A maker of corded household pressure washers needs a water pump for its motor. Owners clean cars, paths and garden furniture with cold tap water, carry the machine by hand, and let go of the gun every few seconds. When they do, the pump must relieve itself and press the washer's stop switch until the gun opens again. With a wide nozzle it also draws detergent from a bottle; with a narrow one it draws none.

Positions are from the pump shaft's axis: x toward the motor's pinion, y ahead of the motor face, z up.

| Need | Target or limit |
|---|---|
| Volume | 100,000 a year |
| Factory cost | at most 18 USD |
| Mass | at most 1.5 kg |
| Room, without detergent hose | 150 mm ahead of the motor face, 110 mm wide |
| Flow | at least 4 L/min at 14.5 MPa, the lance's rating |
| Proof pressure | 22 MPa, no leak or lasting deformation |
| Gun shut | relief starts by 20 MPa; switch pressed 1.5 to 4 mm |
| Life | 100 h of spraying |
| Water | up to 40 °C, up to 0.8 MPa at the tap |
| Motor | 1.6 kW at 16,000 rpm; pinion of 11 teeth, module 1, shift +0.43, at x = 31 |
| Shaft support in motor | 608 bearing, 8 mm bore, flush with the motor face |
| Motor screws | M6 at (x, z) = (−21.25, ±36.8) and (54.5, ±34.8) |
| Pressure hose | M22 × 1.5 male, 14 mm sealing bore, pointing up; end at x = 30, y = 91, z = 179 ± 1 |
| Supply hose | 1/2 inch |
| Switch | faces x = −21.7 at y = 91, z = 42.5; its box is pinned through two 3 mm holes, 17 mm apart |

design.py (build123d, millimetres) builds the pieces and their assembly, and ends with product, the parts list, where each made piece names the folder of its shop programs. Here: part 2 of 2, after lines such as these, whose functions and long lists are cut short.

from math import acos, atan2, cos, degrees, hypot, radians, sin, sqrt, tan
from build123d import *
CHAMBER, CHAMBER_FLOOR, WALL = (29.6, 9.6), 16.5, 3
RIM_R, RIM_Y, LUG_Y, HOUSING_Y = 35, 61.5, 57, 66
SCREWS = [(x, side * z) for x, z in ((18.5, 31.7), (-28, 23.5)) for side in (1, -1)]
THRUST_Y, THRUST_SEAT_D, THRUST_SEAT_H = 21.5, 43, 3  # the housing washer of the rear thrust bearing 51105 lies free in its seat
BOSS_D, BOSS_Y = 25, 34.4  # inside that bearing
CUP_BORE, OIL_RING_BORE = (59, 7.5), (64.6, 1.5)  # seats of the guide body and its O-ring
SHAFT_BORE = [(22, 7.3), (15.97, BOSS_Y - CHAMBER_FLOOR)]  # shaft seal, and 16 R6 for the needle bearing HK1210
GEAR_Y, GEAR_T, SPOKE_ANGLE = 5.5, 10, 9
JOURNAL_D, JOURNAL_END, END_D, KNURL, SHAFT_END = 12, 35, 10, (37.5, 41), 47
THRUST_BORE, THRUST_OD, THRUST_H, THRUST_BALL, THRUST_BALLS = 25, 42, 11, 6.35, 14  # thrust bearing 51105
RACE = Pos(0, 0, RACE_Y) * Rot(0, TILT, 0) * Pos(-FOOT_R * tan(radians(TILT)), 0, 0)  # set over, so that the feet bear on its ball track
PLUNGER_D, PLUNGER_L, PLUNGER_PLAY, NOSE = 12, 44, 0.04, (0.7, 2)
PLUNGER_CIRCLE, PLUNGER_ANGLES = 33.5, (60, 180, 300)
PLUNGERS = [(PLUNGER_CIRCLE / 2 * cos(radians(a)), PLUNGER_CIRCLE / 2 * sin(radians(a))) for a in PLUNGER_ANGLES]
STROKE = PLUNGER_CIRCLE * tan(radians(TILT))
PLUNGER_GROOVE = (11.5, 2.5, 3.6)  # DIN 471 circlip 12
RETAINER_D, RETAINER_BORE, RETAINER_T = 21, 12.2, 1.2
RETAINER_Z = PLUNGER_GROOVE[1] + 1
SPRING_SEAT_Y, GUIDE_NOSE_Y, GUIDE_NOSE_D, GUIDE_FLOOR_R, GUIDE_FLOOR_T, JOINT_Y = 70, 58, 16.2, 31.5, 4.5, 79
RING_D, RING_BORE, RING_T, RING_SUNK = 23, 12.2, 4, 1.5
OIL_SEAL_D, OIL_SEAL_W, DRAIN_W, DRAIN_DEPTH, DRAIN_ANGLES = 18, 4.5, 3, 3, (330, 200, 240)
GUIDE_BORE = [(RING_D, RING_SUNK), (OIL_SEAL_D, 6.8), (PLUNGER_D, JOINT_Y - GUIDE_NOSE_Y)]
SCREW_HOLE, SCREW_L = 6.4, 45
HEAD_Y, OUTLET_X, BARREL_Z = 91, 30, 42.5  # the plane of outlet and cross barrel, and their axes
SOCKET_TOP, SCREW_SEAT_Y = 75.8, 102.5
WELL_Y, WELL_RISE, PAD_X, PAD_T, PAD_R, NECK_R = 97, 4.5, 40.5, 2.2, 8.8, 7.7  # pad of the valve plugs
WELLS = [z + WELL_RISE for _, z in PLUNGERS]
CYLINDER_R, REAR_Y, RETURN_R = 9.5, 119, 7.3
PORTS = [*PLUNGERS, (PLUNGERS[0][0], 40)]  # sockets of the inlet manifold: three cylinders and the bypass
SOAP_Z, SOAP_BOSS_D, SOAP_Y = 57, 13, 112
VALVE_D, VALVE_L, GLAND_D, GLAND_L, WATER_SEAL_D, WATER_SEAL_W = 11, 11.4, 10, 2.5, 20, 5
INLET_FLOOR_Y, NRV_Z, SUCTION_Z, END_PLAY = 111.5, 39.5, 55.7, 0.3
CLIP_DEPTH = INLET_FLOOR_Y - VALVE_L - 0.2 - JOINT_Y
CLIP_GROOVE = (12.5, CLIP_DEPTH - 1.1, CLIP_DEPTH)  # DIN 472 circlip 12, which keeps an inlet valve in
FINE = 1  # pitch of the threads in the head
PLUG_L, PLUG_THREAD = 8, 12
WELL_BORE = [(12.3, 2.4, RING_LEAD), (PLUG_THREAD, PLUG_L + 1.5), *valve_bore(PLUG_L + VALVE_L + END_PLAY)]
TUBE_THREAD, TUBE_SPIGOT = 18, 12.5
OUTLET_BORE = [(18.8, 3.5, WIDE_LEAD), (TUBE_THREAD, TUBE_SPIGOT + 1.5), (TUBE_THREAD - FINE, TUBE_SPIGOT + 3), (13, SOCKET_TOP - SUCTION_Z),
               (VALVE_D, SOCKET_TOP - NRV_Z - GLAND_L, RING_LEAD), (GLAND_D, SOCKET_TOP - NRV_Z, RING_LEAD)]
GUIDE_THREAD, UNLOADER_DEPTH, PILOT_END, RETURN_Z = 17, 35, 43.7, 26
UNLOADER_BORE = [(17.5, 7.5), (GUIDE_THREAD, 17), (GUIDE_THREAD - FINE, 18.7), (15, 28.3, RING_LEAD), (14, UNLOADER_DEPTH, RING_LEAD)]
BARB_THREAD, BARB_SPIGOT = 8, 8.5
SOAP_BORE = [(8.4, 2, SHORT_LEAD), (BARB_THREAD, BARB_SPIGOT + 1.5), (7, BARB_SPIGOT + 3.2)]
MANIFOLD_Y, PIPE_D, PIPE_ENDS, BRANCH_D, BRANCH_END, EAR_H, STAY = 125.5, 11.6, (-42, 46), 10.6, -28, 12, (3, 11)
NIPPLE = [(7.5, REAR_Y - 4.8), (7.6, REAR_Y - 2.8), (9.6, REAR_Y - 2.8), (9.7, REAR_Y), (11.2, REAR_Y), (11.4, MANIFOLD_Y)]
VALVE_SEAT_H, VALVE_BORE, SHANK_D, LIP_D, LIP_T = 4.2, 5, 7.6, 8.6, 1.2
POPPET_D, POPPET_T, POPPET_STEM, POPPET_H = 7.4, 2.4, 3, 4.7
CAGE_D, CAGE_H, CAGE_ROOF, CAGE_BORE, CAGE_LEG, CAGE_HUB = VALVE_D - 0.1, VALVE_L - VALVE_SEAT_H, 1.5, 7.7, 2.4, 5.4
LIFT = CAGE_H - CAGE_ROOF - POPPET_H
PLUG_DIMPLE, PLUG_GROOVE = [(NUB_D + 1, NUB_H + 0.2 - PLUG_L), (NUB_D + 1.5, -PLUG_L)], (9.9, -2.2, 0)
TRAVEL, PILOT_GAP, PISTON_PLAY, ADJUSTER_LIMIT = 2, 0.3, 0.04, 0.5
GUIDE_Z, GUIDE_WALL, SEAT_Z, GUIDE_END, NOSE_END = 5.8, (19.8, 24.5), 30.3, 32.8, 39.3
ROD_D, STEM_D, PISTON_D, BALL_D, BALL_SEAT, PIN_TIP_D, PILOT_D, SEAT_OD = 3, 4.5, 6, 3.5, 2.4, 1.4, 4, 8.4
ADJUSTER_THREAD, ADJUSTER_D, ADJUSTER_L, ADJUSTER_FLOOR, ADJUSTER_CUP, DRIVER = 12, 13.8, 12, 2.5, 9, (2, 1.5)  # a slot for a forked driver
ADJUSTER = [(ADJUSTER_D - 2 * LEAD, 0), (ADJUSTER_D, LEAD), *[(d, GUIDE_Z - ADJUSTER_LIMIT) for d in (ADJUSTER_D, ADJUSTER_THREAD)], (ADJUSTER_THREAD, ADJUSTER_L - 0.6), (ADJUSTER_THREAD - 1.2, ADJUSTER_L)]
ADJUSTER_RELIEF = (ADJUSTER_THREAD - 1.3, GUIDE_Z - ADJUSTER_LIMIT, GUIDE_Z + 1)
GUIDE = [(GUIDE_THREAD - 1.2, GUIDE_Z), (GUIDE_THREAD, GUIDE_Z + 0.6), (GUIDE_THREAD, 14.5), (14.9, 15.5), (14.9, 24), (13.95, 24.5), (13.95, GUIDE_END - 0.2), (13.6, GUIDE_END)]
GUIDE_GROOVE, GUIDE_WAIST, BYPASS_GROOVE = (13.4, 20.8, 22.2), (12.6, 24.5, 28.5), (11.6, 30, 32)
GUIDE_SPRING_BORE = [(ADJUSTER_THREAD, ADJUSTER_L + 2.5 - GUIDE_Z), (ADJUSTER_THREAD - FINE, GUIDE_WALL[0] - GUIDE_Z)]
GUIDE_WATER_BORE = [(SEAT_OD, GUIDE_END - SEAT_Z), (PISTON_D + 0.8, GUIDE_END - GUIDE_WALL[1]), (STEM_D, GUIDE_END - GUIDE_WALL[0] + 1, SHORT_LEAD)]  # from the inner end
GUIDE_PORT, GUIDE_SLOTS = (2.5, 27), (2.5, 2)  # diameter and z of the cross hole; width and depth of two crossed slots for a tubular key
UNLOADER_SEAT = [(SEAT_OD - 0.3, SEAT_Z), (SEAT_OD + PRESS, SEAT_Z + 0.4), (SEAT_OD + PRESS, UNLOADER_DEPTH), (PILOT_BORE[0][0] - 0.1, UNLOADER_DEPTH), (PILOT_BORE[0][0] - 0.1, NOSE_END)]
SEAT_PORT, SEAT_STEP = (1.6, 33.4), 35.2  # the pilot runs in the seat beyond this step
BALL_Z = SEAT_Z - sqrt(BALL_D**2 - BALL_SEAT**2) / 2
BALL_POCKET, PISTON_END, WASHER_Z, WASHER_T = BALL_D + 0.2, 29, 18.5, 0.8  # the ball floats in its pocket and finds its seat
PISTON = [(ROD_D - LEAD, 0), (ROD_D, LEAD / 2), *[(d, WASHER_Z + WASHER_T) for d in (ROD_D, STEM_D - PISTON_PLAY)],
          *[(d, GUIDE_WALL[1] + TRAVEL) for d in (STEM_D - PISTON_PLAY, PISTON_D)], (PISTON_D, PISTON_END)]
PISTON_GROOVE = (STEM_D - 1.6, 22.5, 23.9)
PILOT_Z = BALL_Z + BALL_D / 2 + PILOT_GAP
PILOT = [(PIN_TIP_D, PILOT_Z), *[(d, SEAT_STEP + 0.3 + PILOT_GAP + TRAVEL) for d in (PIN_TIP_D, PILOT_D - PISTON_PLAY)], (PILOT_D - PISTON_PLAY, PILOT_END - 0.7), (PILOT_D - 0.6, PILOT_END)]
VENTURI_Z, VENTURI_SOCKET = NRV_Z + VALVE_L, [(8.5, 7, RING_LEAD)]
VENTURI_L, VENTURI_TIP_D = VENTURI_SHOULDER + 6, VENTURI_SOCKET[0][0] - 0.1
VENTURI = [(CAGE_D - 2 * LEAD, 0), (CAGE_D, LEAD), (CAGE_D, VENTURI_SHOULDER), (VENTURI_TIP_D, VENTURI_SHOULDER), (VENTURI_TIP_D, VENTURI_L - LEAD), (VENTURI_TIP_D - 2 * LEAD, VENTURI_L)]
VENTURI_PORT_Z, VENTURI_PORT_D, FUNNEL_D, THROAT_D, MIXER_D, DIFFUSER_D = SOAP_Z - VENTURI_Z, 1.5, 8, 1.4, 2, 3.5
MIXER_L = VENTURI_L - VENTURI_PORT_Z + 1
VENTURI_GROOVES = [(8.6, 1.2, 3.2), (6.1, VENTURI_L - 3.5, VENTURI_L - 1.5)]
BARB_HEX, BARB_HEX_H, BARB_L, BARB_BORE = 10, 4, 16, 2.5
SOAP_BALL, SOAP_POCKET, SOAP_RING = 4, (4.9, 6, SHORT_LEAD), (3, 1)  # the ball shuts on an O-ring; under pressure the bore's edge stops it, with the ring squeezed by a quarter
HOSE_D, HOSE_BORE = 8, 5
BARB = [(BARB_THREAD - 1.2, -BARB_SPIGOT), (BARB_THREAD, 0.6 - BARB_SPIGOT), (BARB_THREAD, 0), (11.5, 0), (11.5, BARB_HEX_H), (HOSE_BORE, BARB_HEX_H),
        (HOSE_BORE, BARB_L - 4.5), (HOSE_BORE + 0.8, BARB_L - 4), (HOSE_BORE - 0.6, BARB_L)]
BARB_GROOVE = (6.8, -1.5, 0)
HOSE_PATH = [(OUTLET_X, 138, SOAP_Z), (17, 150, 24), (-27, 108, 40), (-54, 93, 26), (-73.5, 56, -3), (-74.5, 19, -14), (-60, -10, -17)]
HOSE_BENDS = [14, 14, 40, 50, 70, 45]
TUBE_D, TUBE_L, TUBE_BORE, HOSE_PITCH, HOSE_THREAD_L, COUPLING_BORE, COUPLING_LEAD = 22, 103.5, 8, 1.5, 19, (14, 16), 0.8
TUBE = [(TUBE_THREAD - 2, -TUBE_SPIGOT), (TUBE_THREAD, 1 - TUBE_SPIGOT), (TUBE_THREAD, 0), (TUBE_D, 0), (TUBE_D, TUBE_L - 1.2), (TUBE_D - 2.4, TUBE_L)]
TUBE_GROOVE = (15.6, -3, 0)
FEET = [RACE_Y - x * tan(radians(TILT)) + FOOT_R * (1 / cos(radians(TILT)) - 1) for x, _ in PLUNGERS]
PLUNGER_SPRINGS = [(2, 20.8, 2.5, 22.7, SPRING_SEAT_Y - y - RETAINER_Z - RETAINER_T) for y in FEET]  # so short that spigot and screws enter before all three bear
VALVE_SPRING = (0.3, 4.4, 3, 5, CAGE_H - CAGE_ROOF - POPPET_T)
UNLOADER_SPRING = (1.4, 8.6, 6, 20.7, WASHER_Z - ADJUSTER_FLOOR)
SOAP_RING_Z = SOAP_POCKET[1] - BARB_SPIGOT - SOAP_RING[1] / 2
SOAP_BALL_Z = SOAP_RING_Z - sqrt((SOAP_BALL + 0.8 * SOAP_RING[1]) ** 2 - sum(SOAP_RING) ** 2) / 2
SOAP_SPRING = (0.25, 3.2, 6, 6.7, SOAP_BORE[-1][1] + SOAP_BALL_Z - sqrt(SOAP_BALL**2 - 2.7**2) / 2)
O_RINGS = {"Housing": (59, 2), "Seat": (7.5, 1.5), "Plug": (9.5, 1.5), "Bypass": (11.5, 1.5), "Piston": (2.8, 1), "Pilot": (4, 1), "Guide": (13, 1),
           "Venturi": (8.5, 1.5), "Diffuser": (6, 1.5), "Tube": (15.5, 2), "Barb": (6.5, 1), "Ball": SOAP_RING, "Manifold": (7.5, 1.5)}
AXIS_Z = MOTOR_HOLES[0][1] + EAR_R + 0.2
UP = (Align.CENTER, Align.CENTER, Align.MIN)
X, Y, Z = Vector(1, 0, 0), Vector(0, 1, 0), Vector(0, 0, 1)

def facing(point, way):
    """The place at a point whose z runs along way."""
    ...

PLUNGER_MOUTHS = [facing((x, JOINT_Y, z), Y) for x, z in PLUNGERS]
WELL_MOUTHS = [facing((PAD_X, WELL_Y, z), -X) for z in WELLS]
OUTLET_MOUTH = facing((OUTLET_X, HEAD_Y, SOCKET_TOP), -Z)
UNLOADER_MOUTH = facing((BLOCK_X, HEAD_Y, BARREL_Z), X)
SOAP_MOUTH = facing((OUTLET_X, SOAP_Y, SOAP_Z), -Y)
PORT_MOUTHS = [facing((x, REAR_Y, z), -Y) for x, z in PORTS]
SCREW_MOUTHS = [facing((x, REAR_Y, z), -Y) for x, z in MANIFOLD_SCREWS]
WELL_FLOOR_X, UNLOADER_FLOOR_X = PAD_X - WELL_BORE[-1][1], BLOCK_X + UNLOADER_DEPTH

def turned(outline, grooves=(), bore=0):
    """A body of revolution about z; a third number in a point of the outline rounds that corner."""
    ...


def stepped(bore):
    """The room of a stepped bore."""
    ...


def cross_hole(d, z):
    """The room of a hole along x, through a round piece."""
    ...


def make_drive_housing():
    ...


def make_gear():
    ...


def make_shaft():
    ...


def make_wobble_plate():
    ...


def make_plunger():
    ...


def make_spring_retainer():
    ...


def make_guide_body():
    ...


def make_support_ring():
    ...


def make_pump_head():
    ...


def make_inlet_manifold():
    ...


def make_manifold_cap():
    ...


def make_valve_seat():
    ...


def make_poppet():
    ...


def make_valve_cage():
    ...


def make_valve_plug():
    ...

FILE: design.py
def make_unloader_guide():
    with BuildPart() as guide:
        add(turned(GUIDE, [GUIDE_GROOVE, GUIDE_WAIST, BYPASS_GROOVE]))
        add([Pos(0, 0, GUIDE_Z) * stepped(GUIDE_SPRING_BORE), facing((0, 0, GUIDE_END), -Z) * stepped(GUIDE_WATER_BORE), cross_hole(*GUIDE_PORT)], mode=Mode.SUBTRACT)
        with Locations(*[Location((0, 0, GUIDE_Z), angle) for angle in (0, 90)]):
            Box(GUIDE_THREAD + 1, GUIDE_SLOTS[0], 2 * GUIDE_SLOTS[1], mode=Mode.SUBTRACT)
    return guide.part


def make_unloader_seat():
    with BuildPart() as seat:
        add(turned(UNLOADER_SEAT, bore=BALL_SEAT))
        add([turned([(PILOT_D, SEAT_STEP), (PILOT_D, NOSE_END)]), cross_hole(*SEAT_PORT)], mode=Mode.SUBTRACT)
    return seat.part


def make_unloader_piston():
    with BuildPart() as piston:
        add(turned(PISTON, [PISTON_GROOVE]))
        add(turned([(BALL_POCKET, BALL_Z - BALL_D / 2), (BALL_POCKET, PISTON_END)]), mode=Mode.SUBTRACT)
    return piston.part

def make_unloader_pilot():
    return turned(PILOT)


def make_adjusting_screw():
    with BuildPart() as screw:
        add(turned(ADJUSTER, [ADJUSTER_RELIEF], ROD_D + 0.2))
        add(turned([(ADJUSTER_CUP, ADJUSTER_FLOOR), (ADJUSTER_CUP, ADJUSTER_L)]), mode=Mode.SUBTRACT)
        Box(GUIDE_THREAD, DRIVER[0], 2 * DRIVER[1], mode=Mode.SUBTRACT)
    return screw.part


def make_venturi():
    with BuildPart() as venturi:
        add(turned(VENTURI, VENTURI_GROOVES, THROAT_D))
        add(turned([(FUNNEL_D, 0), (THROAT_D, (FUNNEL_D - THROAT_D) / 2)]), mode=Mode.SUBTRACT)
        with Locations((0, 0, VENTURI_L)):
            CounterSinkHole(MIXER_D / 2, DIFFUSER_D / 2, MIXER_L, 60)
        with Locations(facing((0, 0, VENTURI_PORT_Z), Y)):
            Cylinder(VENTURI_PORT_D / 2, VALVE_D, align=UP, mode=Mode.SUBTRACT)
    return venturi.part


def make_detergent_barb():
    with BuildPart() as barb:
        add(turned(BARB, [BARB_GROOVE], BARB_BORE))
        with BuildSketch():
            RegularPolygon(BARB_HEX / 2, 6, major_radius=False)
        extrude(amount=BARB_L, both=True, mode=Mode.INTERSECT)
        add(Pos(0, 0, -BARB_SPIGOT) * stepped([SOAP_POCKET]), mode=Mode.SUBTRACT)
    return barb.part


def make_outlet_tube():
    with BuildPart() as tube:
        add(turned(TUBE, [TUBE_GROOVE], TUBE_BORE))
        with Locations((0, 0, TUBE_L)):
            CounterSinkHole(COUPLING_BORE[0] / 2, COUPLING_BORE[0] / 2 + COUPLING_LEAD, COUPLING_BORE[1], 60)
        add(Pos(0, 0, -TUBE_SPIGOT) * stepped(VENTURI_SOCKET), mode=Mode.SUBTRACT)
    return tube.part


def make_spring(wire, outer, coils, free, fitted):
    return turned([(outer, 0), (outer, fitted)], bore=outer - 2 * wire)


# Bought parts
def make_hose():
    start = (OUTLET_X, SOAP_Y + BARB_HEX_H + 0.5, SOAP_Z)
    with BuildPart() as hose:
        with BuildLine() as path:
            FilletPolyline(start, *HOSE_PATH, radius=HOSE_BENDS)
        with BuildSketch(Plane(start, z_dir=Y)):
            Circle(HOSE_D / 2)
            Circle(HOSE_BORE / 2, mode=Mode.SUBTRACT)
        sweep(path=path.line)
    return hose.part


def make_thrust_washer(bore):
    """One washer of the thrust bearing, with its back on z = 0."""
    with BuildPart() as washer:
        add(turned([(THRUST_OD, 0), (THRUST_OD, (THRUST_H - 0.55 * THRUST_BALL) / 2)], bore=bore))
        with Locations((0, 0, THRUST_H / 2 + 0.02 * THRUST_BALL - 0.02)):
            Torus((THRUST_BORE + THRUST_OD) / 4, 0.52 * THRUST_BALL, mode=Mode.SUBTRACT)
    return washer.part


def make_thrust_balls():
    circle = (THRUST_BORE + THRUST_OD) / 2
    with BuildPart() as balls:
        add(turned([(circle + 1.16 * THRUST_BALL, z * THRUST_BALL) for z in (-0.17, 0.17)], bore=circle - 1.16 * THRUST_BALL))
        with PolarLocations(circle / 2, THRUST_BALLS):
            Sphere(THRUST_BALL / 2)
    return Pos(0, 0, THRUST_H / 2) * balls.part


def make_needle_bearing():
    return turned([(15.4, 0), (16, 0.4), (16, 9.6), (15.4, 10)], bore=JOURNAL_D)


def make_lip_seal(d, outside, width):
    """A seal with its lips toward +z, at their free size."""
    r, h = d / 2, (outside - d) / 2
    with BuildPart() as seal:
        with BuildSketch(Plane.XZ):
            Polygon(*[(r + a * h, b * width) for a, b in ((0.1, 0), (1, 0), (1, 1), (0.72, 1), (0.6, 0.5), (0.4, 0.5), (0.3, 1), (0.1, 1), (-0.13, 0.85), (-0.13, 0.7))], align=None)
        revolve(axis=Axis.Z)
    return seal.part


def make_circlip(groove, band, lug):
    with BuildPart() as clip:
        with BuildSketch():
            with Locations((0, 0.2 * band)):
                Circle(groove / 2 + 0.8 * band)
            with Locations((0, -0.3 * groove)):
                Rectangle(10, groove, align=(Align.CENTER, Align.MAX))
            Circle(groove / 2 + lug, mode=Mode.INTERSECT)
            Circle(groove / 2, mode=Mode.SUBTRACT)
            Rectangle(3.3, groove, align=(Align.CENTER, Align.MAX), mode=Mode.SUBTRACT)
        extrude(amount=1)
    return clip.part


def make_bore_circlip(groove, band, lug, gap):
    with BuildPart() as clip:
        with BuildSketch():
            Circle(groove / 2)
            with Locations((0, -0.2 * band)):
                Circle(groove / 2 - 0.8 * band, mode=Mode.SUBTRACT)
            with Locations((0, -groove / 2)):
                Rectangle(gap + 6, 2 * lug)
            Circle(groove / 2, mode=Mode.INTERSECT)
            Rectangle(gap, groove, align=(Align.CENTER, Align.MAX), mode=Mode.SUBTRACT)
        extrude(amount=1)
    return clip.part


def make_cap_screw(d, length, head, key):
    with BuildPart() as screw:
        add(turned([(d - 1.2, -length), (d, 0.6 - length), (d, 0), (head, 0), (head, 0.9 * d), (0.9 * head, d)]))
        with BuildSketch(Plane.XY.offset(d)):
            RegularPolygon(key / 2, 6, major_radius=False)
        extrude(amount=-0.55 * d, mode=Mode.SUBTRACT)
    return screw.part


def make_o_ring(bore, cord):
    return Torus((bore + cord) / 2, cord / 2)


def in_groove(groove):
    return Pos(0, 0, (groove[1] + groove[2]) / 2)


if __name__ == "__main__":
    pump = Pos(0, 0, AXIS_Z)
    axis = pump * facing((0, 0, 0), Y)
    flip = Rot(180, 0, 0)
    rear, front = axis * Pos(0, 0, THRUST_Y), axis * RACE * flip  # backs of the thrust bearings' free washers
    feet = [pump * facing((x, y, z), Y) for (x, z), y in zip(PLUNGERS, FEET)]
    joints = [pump * mouth for mouth in PLUNGER_MOUTHS]
    plugs = [pump * mouth * flip for mouth in WELL_MOUTHS]
    seats = [*[pump * facing((x, INLET_FLOOR_Y, z), -Y) for x, z in PLUNGERS], *[pump * facing((WELL_FLOOR_X, WELL_Y, z), X) for z in WELLS], pump * Pos(OUTLET_X, HEAD_Y, NRV_Z)]
    valves = [seat * Pos(0, 0, VALVE_SEAT_H) for seat in seats]  # inlet 1 to 3, outlet 4 to 6, non-return 7
    unloader, tube, barb = pump * UNLOADER_MOUTH, pump * OUTLET_MOUTH * flip, pump * SOAP_MOUTH * flip
    venturi = pump * Pos(OUTLET_X, HEAD_Y, VENTURI_Z)
    plunger, retainer, ring, plug = make_plunger(), make_spring_retainer(), make_support_ring(), make_valve_plug()
    seat, poppet, cage = make_valve_seat(), make_poppet(), make_valve_cage()
    free_washer, shaft_washer, balls = make_thrust_washer(THRUST_BORE + 1), make_thrust_washer(THRUST_BORE), make_thrust_balls()
    assembly = Compound(children=[
        pump * make_drive_housing(),  # Drive housing-1
        axis * Pos(0, 0, CHAMBER_FLOOR + 0.3) * make_lip_seal(JOURNAL_D, SHAFT_BORE[0][0], 7),  # Shaft seal-1
        axis * Pos(0, 0, BOSS_Y - 10.3) * make_needle_bearing(),  # Needle bearing-1
        axis * make_shaft(),  # Shaft-1
        axis * Pos(0, 0, GEAR_Y) * make_gear(),  # Gear-1
        *[place * free_washer for place in (rear, front)],  # Thrust race
        *[place * balls for place in (rear, front)],  # Thrust balls
        *[place * Pos(0, 0, THRUST_H) * flip * shaft_washer for place in (rear, front)],  # Thrust shaft washer
        axis * make_wobble_plate(),  # Wobble plate-1
        *[foot * plunger for foot in feet],  # Plunger
        *[foot * Pos(0, 0, PLUNGER_GROOVE[1]) * make_circlip(PLUNGER_GROOVE[0], 1.8, 3.3) for foot in feet],  # Plunger circlip
        *[foot * Pos(0, 0, RETAINER_Z) * retainer for foot in feet],  # Spring retainer
        *[feet[k] * Pos(0, 0, RETAINER_Z + RETAINER_T) * make_spring(*PLUNGER_SPRINGS[k]) for k in (0, 2)],  # Plunger spring
        feet[1] * Pos(0, 0, RETAINER_Z + RETAINER_T) * make_spring(*PLUNGER_SPRINGS[1]),  # Pressed plunger spring-1
        pump * make_guide_body(),  # Guide body-1
        axis * Pos(0, 0, HOUSING_Y - OIL_RING_BORE[1] / 2) * make_o_ring(*O_RINGS["Housing"]),  # Housing O-ring-1
        *[joint * Pos(0, 0, OIL_SEAL_W - GUIDE_BORE[1][1]) * flip * make_lip_seal(PLUNGER_D - PLUNGER_PLAY, OIL_SEAL_D, OIL_SEAL_W) for joint in joints],  # Oil seal
        *[joint * Pos(0, 0, -RING_SUNK) * ring for joint in joints],  # Support ring
        *[joint * Pos(0, 0, RING_T - RING_SUNK) * make_lip_seal(PLUNGER_D - PLUNGER_PLAY, WATER_SEAL_D, WATER_SEAL_W) for joint in joints],  # Water seal
        pump * make_pump_head(),  # Pump head-1
        *[pump * facing((x, SCREW_SEAT_Y, z), Y) * make_cap_screw(6, SCREW_L, 10, 5) for x, z in SCREWS],  # Housing screw
        *[place * seat for place in seats],  # Valve seat
        *[place * Pos(0, 0, 1) * make_o_ring(*O_RINGS["Seat"]) for place in seats],  # Seat O-ring
        *[place * poppet for place in valves],  # Poppet
        *[place * Pos(0, 0, POPPET_T) * make_spring(*VALVE_SPRING) for place in valves],  # Valve spring
        *[place * cage for place in valves],  # Valve cage
        *[joint * Pos(0, 0, CLIP_DEPTH - 1) * make_bore_circlip(CLIP_GROOVE[0], 1.7, 3.4, 3.6) for joint in joints],  # Valve circlip
        *[place * plug for place in plugs],  # Valve plug
        *[place * in_groove(PLUG_GROOVE) * make_o_ring(*O_RINGS["Plug"]) for place in plugs],  # Plug O-ring
        pump * make_inlet_manifold(),  # Inlet manifold-1
        pump * facing((BRANCH_END, MANIFOLD_Y, 0), X) * make_manifold_cap(),  # Manifold cap-1
        *[pump * mouth * Pos(0, 0, REAR_Y - NIPPLE[0][1] - 1) * make_o_ring(*O_RINGS["Manifold"]) for mouth in PORT_MOUTHS],  # Manifold O-ring
        *[pump * mouth * flip * Pos(0, 0, EAR_H) * make_cap_screw(4, 20, 7, 3) for mouth in SCREW_MOUTHS],  # Manifold screw
        unloader * make_unloader_seat(),  # Unloader seat-1
        unloader * make_unloader_piston(),  # Unloader piston-1
        unloader * Pos(0, 0, BALL_Z) * Sphere(BALL_D / 2),  # Unloader ball-1
        unloader * in_groove(PISTON_GROOVE) * make_o_ring(*O_RINGS["Piston"]),  # Piston O-ring-1
        unloader * in_groove(BYPASS_GROOVE) * make_o_ring(*O_RINGS["Bypass"]),  # Bypass O-ring-1
        unloader * make_unloader_pilot(),  # Unloader pilot-1
        unloader * Pos(0, 0, NOSE_END + 0.5) * make_o_ring(*O_RINGS["Pilot"]),  # Pilot O-ring-1
        unloader * Pos(0, 0, WASHER_Z) * turned([(9, 0), (9, WASHER_T)], bore=3.2),  # Piston washer-1
        unloader * Pos(0, 0, ADJUSTER_FLOOR) * make_spring(*UNLOADER_SPRING),  # Unloader spring-1
        unloader * make_adjusting_screw(),  # Adjusting screw-1
        unloader * make_unloader_guide(),  # Unloader guide-1
        unloader * in_groove(GUIDE_GROOVE) * make_o_ring(*O_RINGS["Guide"]),  # Guide O-ring-1
        venturi * make_venturi(),  # Venturi-1
        venturi * in_groove(VENTURI_GROOVES[0]) * make_o_ring(*O_RINGS["Venturi"]),  # Venturi O-ring-1
        venturi * in_groove(VENTURI_GROOVES[1]) * make_o_ring(*O_RINGS["Diffuser"]),  # Diffuser O-ring-1
        tube * make_outlet_tube(),  # Outlet tube-1
        tube * in_groove(TUBE_GROOVE) * make_o_ring(*O_RINGS["Tube"]),  # Tube O-ring-1
        barb * make_detergent_barb(),  # Detergent barb-1
        barb * in_groove(BARB_GROOVE) * make_o_ring(*O_RINGS["Barb"]),  # Barb O-ring-1
        barb * Pos(0, 0, SOAP_RING_Z) * make_o_ring(*SOAP_RING),  # Ball O-ring-1
        barb * Pos(0, 0, SOAP_BALL_Z) * Sphere(SOAP_BALL / 2),  # Detergent ball-1
        barb * Pos(0, 0, -SOAP_BORE[-1][1]) * make_spring(*SOAP_SPRING),  # Detergent spring-1
        pump * make_hose(),  # Detergent hose-1
    ])

    def copies(name, *numbers):
        return [f"{name}-{k}" for k in numbers]

    def at(place, z=0):
        return list((place * Pos(0, 0, z)).position)

    def way(place, sign=1):
        return list(place.z_axis.direction * sign)

    def made(name, material, finish, **more):
        return {name: {"folder": name.lower().replace(" ", "_"), "material": material, "finish": finish, **more}}

    def bought(name, sold_as, material, finish, **more):
        return {name: {"bought": sold_as, "material": material, "finish": finish, **more}}

    def thread(male, d, pitch, place, start, end):
        return {"male": male, "d": d, "pitch": pitch, "from": at(place, start), "to": at(place, end)}

    def put(names, place, sign=1, travel=60):
        return {"put": names, "from": way(place, sign), "travel": travel}

    def group(name, first, *steps):
        return {"group": name, "steps": [{"put": [first]}, *steps]}

    def slide(name, place, sign, ends, **more):
        return {"name": name, "type": "slide", "on": "frame", "moves": name, "at": at(place), "axis": way(place, sign), "range": ends, **more}

    here, three, seven = Pos(), (1, 2, 3), range(1, 8)
    thrust = "thrust ball bearing 51105, 25 x 42 x 11"
    valve_names = [*[f"inlet valve {k}" for k in three], *[f"outlet valve {k}" for k in three], "non-return valve"]
    inlet = at(pump * Pos(PORTS[0][0], MANIFOLD_Y, PIPE_ENDS[0]), 2)
    plunger_springs = ["Plunger spring-1", "Pressed plunger spring-1", "Plunger spring-2"]
    product = {
        "name": "Pressure washer pump", "yearly": 100000, "part_of": "electric pressure washer", "stands": False, "mounted": ["Drive housing-1"],
        "pieces": {
            **made("Drive housing", "aluminium A380", "cast aluminium"),
            **made("Guide body", "aluminium A380", "cast aluminium"),
            **made("Pump head", "aluminium A380", "cast aluminium", threads=[
                thread(False, TUBE_THREAD, FINE, OUTLET_MOUTH, OUTLET_BORE[0][1], OUTLET_BORE[1][1]), thread(False, GUIDE_THREAD, FINE, UNLOADER_MOUTH, UNLOADER_BORE[0][1], UNLOADER_BORE[1][1]),
                thread(False, BARB_THREAD, FINE, SOAP_MOUTH, SOAP_BORE[0][1], SOAP_BORE[1][1]), *[thread(False, PLUG_THREAD, FINE, mouth, WELL_BORE[0][1], WELL_BORE[1][1]) for mouth in WELL_MOUTHS]]),
            **made("Gear", "sintered steel", "#857868 steel"),
            **made("Shaft", "case-hardening steel 16MnCr5", "blackened steel"),
            **made("Wobble plate", "sintered steel", "steel"),
            **made("Plunger", "stainless steel 420", "polished stainless steel"),
            **made("Spring retainer", "steel DC01", "steel"),
            **made("Plunger spring", "spring steel", "phosphated steel"),
            **made("Pressed plunger spring", "spring steel", "phosphated steel"),  # the same spring as the other two, named apart for its fitted length
            **made("Support ring", "brass C360", "brass"),

            **made("Inlet manifold", "PA6-GF30", "black plastic"),
            **made("Manifold cap", "PA6-GF30", "black plastic"),
            **made("Valve seat", "stainless steel 304", "stainless steel"),
            **made("Poppet", "acetal (POM)", "black plastic"),
            **made("Valve cage", "acetal (POM)", "white plastic"),
            **made("Valve spring", "stainless steel 304", "stainless steel"),
            **made("Valve plug", "stainless steel 304", "stainless steel", threads=[thread(True, PLUG_THREAD, FINE, here, -PLUG_L, PLUG_GROOVE[1])]),
            **made("Unloader seat", "stainless steel 420", "stainless steel"),
            **made("Unloader piston", "stainless steel 303", "stainless steel"),
            **made("Unloader pilot", "stainless steel 303", "stainless steel"),
            **made("Adjusting screw", "brass C360", "brass", threads=[thread(True, ADJUSTER_THREAD, FINE, here, ADJUSTER_RELIEF[2], ADJUSTER_L)]),
            **made("Unloader spring", "spring steel", "phosphated steel"),
            **made("Unloader guide", "brass C360", "brass", threads=[thread(True, GUIDE_THREAD, FINE, here, GUIDE_Z, GUIDE[3][1]), thread(False, ADJUSTER_THREAD, FINE, here, GUIDE_Z, GUIDE_Z + GUIDE_SPRING_BORE[0][1])]),
            **made("Venturi", "brass C360", "brass"),
            **made("Detergent barb", "brass C360", "brass", threads=[thread(True, BARB_THREAD, FINE, here, -BARB_SPIGOT, BARB_GROOVE[1])]),
            **made("Detergent spring", "stainless steel 304", "stainless steel"),
            **made("Outlet tube", "aluminium 6061-T6", "#e09410 anodised aluminium", threads=[
                thread(True, TUBE_THREAD, FINE, here, -TUBE_SPIGOT, TUBE_GROOVE[1]), thread(True, TUBE_D, HOSE_PITCH, here, TUBE_L - HOSE_THREAD_L, TUBE_L)]),
            **bought("Detergent hose", "clear soft PVC hose 5 x 8, 260 long", "soft PVC", "clear", tube=HOSE_D, flexible=True),
            **bought("Thrust race", thrust, "bearing steel 100Cr6", "ground steel"),
            **bought("Thrust balls", thrust, "bearing steel 100Cr6", "bright steel"),
            **bought("Thrust shaft washer", thrust, "bearing steel 100Cr6", "ground steel"),
            **bought("Needle bearing", "drawn cup needle bearing HK1210, 12 x 16 x 10", "bearing steel 100Cr6", "bright steel", grams=4.6),
            **bought("Shaft seal", "rotary shaft seal 12 x 22 x 7, type A, FKM", "rubber FKM", "black rubber"),
            **bought("Oil seal", "plunger oil seal 12 x 18 x 4.5, NBR", "rubber NBR", "black rubber"),
            **bought("Water seal", "U-cup water seal 12 x 20 x 5, fabric-reinforced NBR, 250 bar", "rubber NBR", "black rubber"),
            **bought("Plunger circlip", "shaft circlip DIN 471 12 x 1, groove 11.5 x 1.1", "spring steel", "blackened spring steel", flexible=True),
            **bought("Valve circlip", "stainless bore circlip DIN 472 12 x 1, groove 12.5 x 1.1", "stainless spring steel 301", "stainless steel", flexible=True),
            **bought("Piston washer", "large washer ISO7093 M3, 9 x 0.8, A2, 200 HV", "stainless steel 304", "stainless steel"),
            **bought("Unloader ball", f"BALL {BALL_D}", "stainless steel 420", "stainless steel"),  # sold hardened and lapped
            **bought("Detergent ball", "BALL 4", "stainless steel 316", "stainless steel"),
            "Manifold screw": {"bought": "ISO4762 M4x20", "finish": "zinc steel"},
            "Housing screw": {"bought": f"ISO4762 M6x{SCREW_L}", "finish": "zinc steel"},
            **{f"{name} O-ring": {"bought": "ORING {}x{}".format(*size), "material": "rubber NBR"} for name, size in O_RINGS.items()}},
        "bodies": {
            "frame": ["Drive housing-1"],
            "shaft": ["Shaft-1", "Gear-1", "Wobble plate-1", *copies("Thrust shaft washer", 1, 2)],
            "race": ["Thrust race-2", "Thrust balls-2"],
            **{f"plunger {k}": [f"Plunger-{k}", f"Plunger circlip-{k}", f"Spring retainer-{k}"] for k in three},
            **{name: [f"Poppet-{k}"] for k, name in zip(seven, valve_names)},
            "unloader": ["Unloader piston-1", "Piston O-ring-1", "Piston washer-1", "Unloader ball-1"],
            "pilot": ["Unloader pilot-1"],
            "detergent valve": ["Detergent ball-1"]},
        # Every screw, plug, guide, barb and the tube goes in with threadlocker; only their threads are listed
        "joins": [["Shaft seal-1", "Drive housing-1", "press"], ["Needle bearing-1", "Drive housing-1", "press"],
                  ["Gear-1", "Shaft-1", "press"], ["Wobble plate-1", "Shaft-1", "press"], ["Unloader seat-1", "Unloader guide-1", "press"],
                  ["Detergent hose-1", "Detergent barb-1", "press"],  # a suction hose, stretched over the barb
                  *[[f"Thrust shaft washer-{k}", "Wobble plate-1", "press"] for k in (1, 2)],  # j6 push fits, which the plunger springs keep seated
                  *[[f"Oil seal-{k}", "Guide body-1", "press"] for k in three],
                  ["Manifold cap-1", "Inlet manifold-1", "weld"],
                  *[[f"Valve cage-{k}", f"Valve seat-{k}", "snap"] for k in seven]],  # a circlip, a plug or the venturi keeps each valve in
        "joints": [{"name": "drive", "type": "hinge", "on": "frame", "moves": "shaft", "at": at(axis, GEAR_Y), "axis": way(axis)},
                   {"name": "race", "type": "hinge", "on": "shaft", "moves": "race", "at": at(front), "axis": way(front, -1)},
                   *[slide(f"plunger {k}", foot, 1, [(x / PLUNGER_CIRCLE + end) * STROKE for end in (-0.5, 0.5)]) for k, foot, (x, _) in zip(three, feet, PLUNGERS)],
                   *[slide(name, place, 1, [0, LIFT], holds_by="load") for name, place in zip(valve_names, valves)],
                   slide("unloader", unloader, -1, [0, TRAVEL], holds_by="load"),
                   slide("pilot", unloader * Pos(0, 0, PILOT_Z), -1, [0, PILOT_GAP + TRAVEL], holds_by="load", after={"unloader": TRAVEL}),  # once across its gap it pushes the piston ahead of it
                   slide("detergent valve", barb * Pos(0, 0, SOAP_BALL_Z), -1, [0, 1], holds_by="load")],
        "followers": [{"joint": f"plunger {k}", "between": [f"Plunger-{k}", "Thrust race-2"], "toward": -1} for k in three],
        "stops": [*[{"joint": name, "at": 0, "between": [f"Poppet-{k}", f"Valve seat-{k}"]} for k, name in zip(seven, valve_names)],
                  *[{"joint": name, "at": LIFT, "between": [f"Poppet-{k}", f"Valve cage-{k}"]} for k, name in zip(seven, valve_names)],
                  {"joint": "unloader", "at": 0, "between": ["Unloader ball-1", "Unloader seat-1"]},
                  {"joint": "unloader", "at": TRAVEL, "between": ["Unloader piston-1", "Unloader guide-1"]},
                  {"joint": "pilot", "at": 0, "between": ["Unloader pilot-1", "Pump head-1"]},
                  {"joint": "pilot", "at": PILOT_GAP + TRAVEL, "between": ["Unloader pilot-1", "Unloader ball-1"]},
                  {"joint": "detergent valve", "at": 0, "between": ["Detergent ball-1", "Ball O-ring-1"]}],
        "springs": [*[{"copy": name, "from": [f"plunger {k}", at(foot, RETAINER_Z + RETAINER_T)], "to": ["frame", at(foot, SPRING_SEAT_Y - y)]} for k, name, foot, y in zip(three, plunger_springs, feet, FEET)],
                    *[{"copy": f"Valve spring-{k}", "from": [name, at(place, POPPET_T)], "to": ["frame", at(place, CAGE_H - CAGE_ROOF)]} for k, name, place in zip(seven, valve_names, valves)],
                    {"copy": "Unloader spring-1", "from": ["frame", at(unloader, ADJUSTER_FLOOR)], "to": ["unloader", at(unloader, WASHER_Z)]},
                    {"copy": "Detergent spring-1", "from": ["frame", at(barb, -SOAP_BORE[-1][1])], "to": ["detergent valve", at(barb, SOAP_SPRING[-1] - SOAP_BORE[-1][1])]}],
        "order": [
            {"put": ["Drive housing-1"]}, put(["Shaft seal-1"], axis, -1), put(["Needle bearing-1"], axis),
            group("gear shaft", "Shaft-1", put(["Gear-1"], axis)), put(["@gear shaft"], axis, -1),
            put(["Thrust race-1"], axis), put(["Thrust balls-1"], axis),
            group("wobble", "Wobble plate-1", put(["Thrust shaft washer-1"], axis, -1), put(["Thrust shaft washer-2"], front, -1)), put(["@wobble"], axis),
            put(["Thrust balls-2"], front, -1), put(["Thrust race-2"], front, -1),
            *[group(f"plunger {k}", f"Plunger-{k}", put([f"Plunger circlip-{k}"], axis, -1), put([f"Spring retainer-{k}"], axis)) for k in three],
            group("guide", "Guide body-1", put(copies("Oil seal", *three), axis), put(["Housing O-ring-1"], axis, -1), put(plunger_springs, axis, -1), *[put([f"@plunger {k}"], axis, -1) for k in three]),
            put(["@guide"], axis), put(copies("Support ring", *three), axis),
            *[group(f"valve {k}", f"Valve seat-{k}", *[put([f"{name}-{k}"], place) for name in ("Poppet", "Valve spring", "Valve cage")], put([f"Seat O-ring-{k}"], place, -1)) for k, place in zip(seven, seats)],
            *[group(f"plug {k}", f"Valve plug-{k}", put([f"Plug O-ring-{k}"], place, -1)) for k, place in zip(three, plugs)],
            group("piston", "Unloader piston-1", put(["Piston O-ring-1"], unloader, -1)),
            group("unloader", "Unloader guide-1", *[put([name], unloader) for name in ("@piston", "Unloader ball-1", "Unloader seat-1", "Unloader pilot-1", "Guide O-ring-1", "Bypass O-ring-1", "Pilot O-ring-1")]),
            group("venturi", "Venturi-1", put(["Venturi O-ring-1"], venturi, -1), put(["Diffuser O-ring-1"], venturi)),
            group("barb", "Detergent barb-1", *[put([name], barb, -1) for name in ("Barb O-ring-1", "Ball O-ring-1", "Detergent ball-1", "Detergent spring-1")]),
            group("tube", "Outlet tube-1", put(["Tube O-ring-1"], tube, -1)),
            group("head", "Pump head-1", *[put([f"@valve {k}"], place) for k, place in zip(seven, valves)],
                  put(copies("Valve circlip", *three), axis, -1), *[put([f"@plug {k}"], place) for k, place in zip(three, plugs)],
                  *[put([name], unloader, -1) for name in ("@unloader", "Piston washer-1", "Unloader spring-1", "Adjusting screw-1")],
                  put(["@venturi"], venturi), put(["@barb"], barb), put(copies("Water seal", *three), axis, -1)),
            put(["@head"], axis), put(copies("Housing screw", 1, 2, 3, 4), axis),
            group("manifold", "Inlet manifold-1", put(["Manifold cap-1"], unloader, -1), put(copies("Manifold O-ring", 1, 2, 3, 4), axis, -1)),
            put(["@manifold"], axis), put(copies("Manifold screw", 1, 2), axis), put(["@tube"], tube), put(["Detergent hose-1"], barb, travel=15)],
        "show": [{"move": {"drive": 360, "race": -360, "non-return valve": LIFT}, "seconds": 1.5, "steady": True},
                 {"move": {"drive": 1080, "race": -1080}, "seconds": 3, "steady": True},
                 {"move": {"non-return valve": 0, "unloader": TRAVEL, "pilot": PILOT_GAP + TRAVEL}, "seconds": 0.7},
                 {"move": {"unloader": 0, "pilot": 0}, "seconds": 0.7}],
        "spec": {
            "mates": [["Outlet tube-1", "M22x1.5"]],
            "loads": [{"in": "Pump head-1", "bar": 145}, {"in": "Outlet tube-1", "bar": 145}, {"joint": "drive", "newton_metres": 4.2}],
            "flows": [{"of": "water", "bar": 145, "in": inlet, "out": at(tube, TUBE_L - 2), "bore": THROAT_D,
                       "open": {name: LIFT for name in valve_names}, "shut": {name: 0 for name in valve_names}},
                      {"of": "water", "bar": 145, "in": at(pump * Pos(OUTLET_X, HEAD_Y, WELLS[0] + VALVE_D)), "out": inlet, "open": {"unloader": TRAVEL}, "shut": {"unloader": 0}},
                      {"of": "detergent", "in": at(barb, BARB_L - 2), "out": at(tube, TUBE_L - 2), "open": {"detergent valve": 1}, "shut": {"detergent valve": 0}}]}}
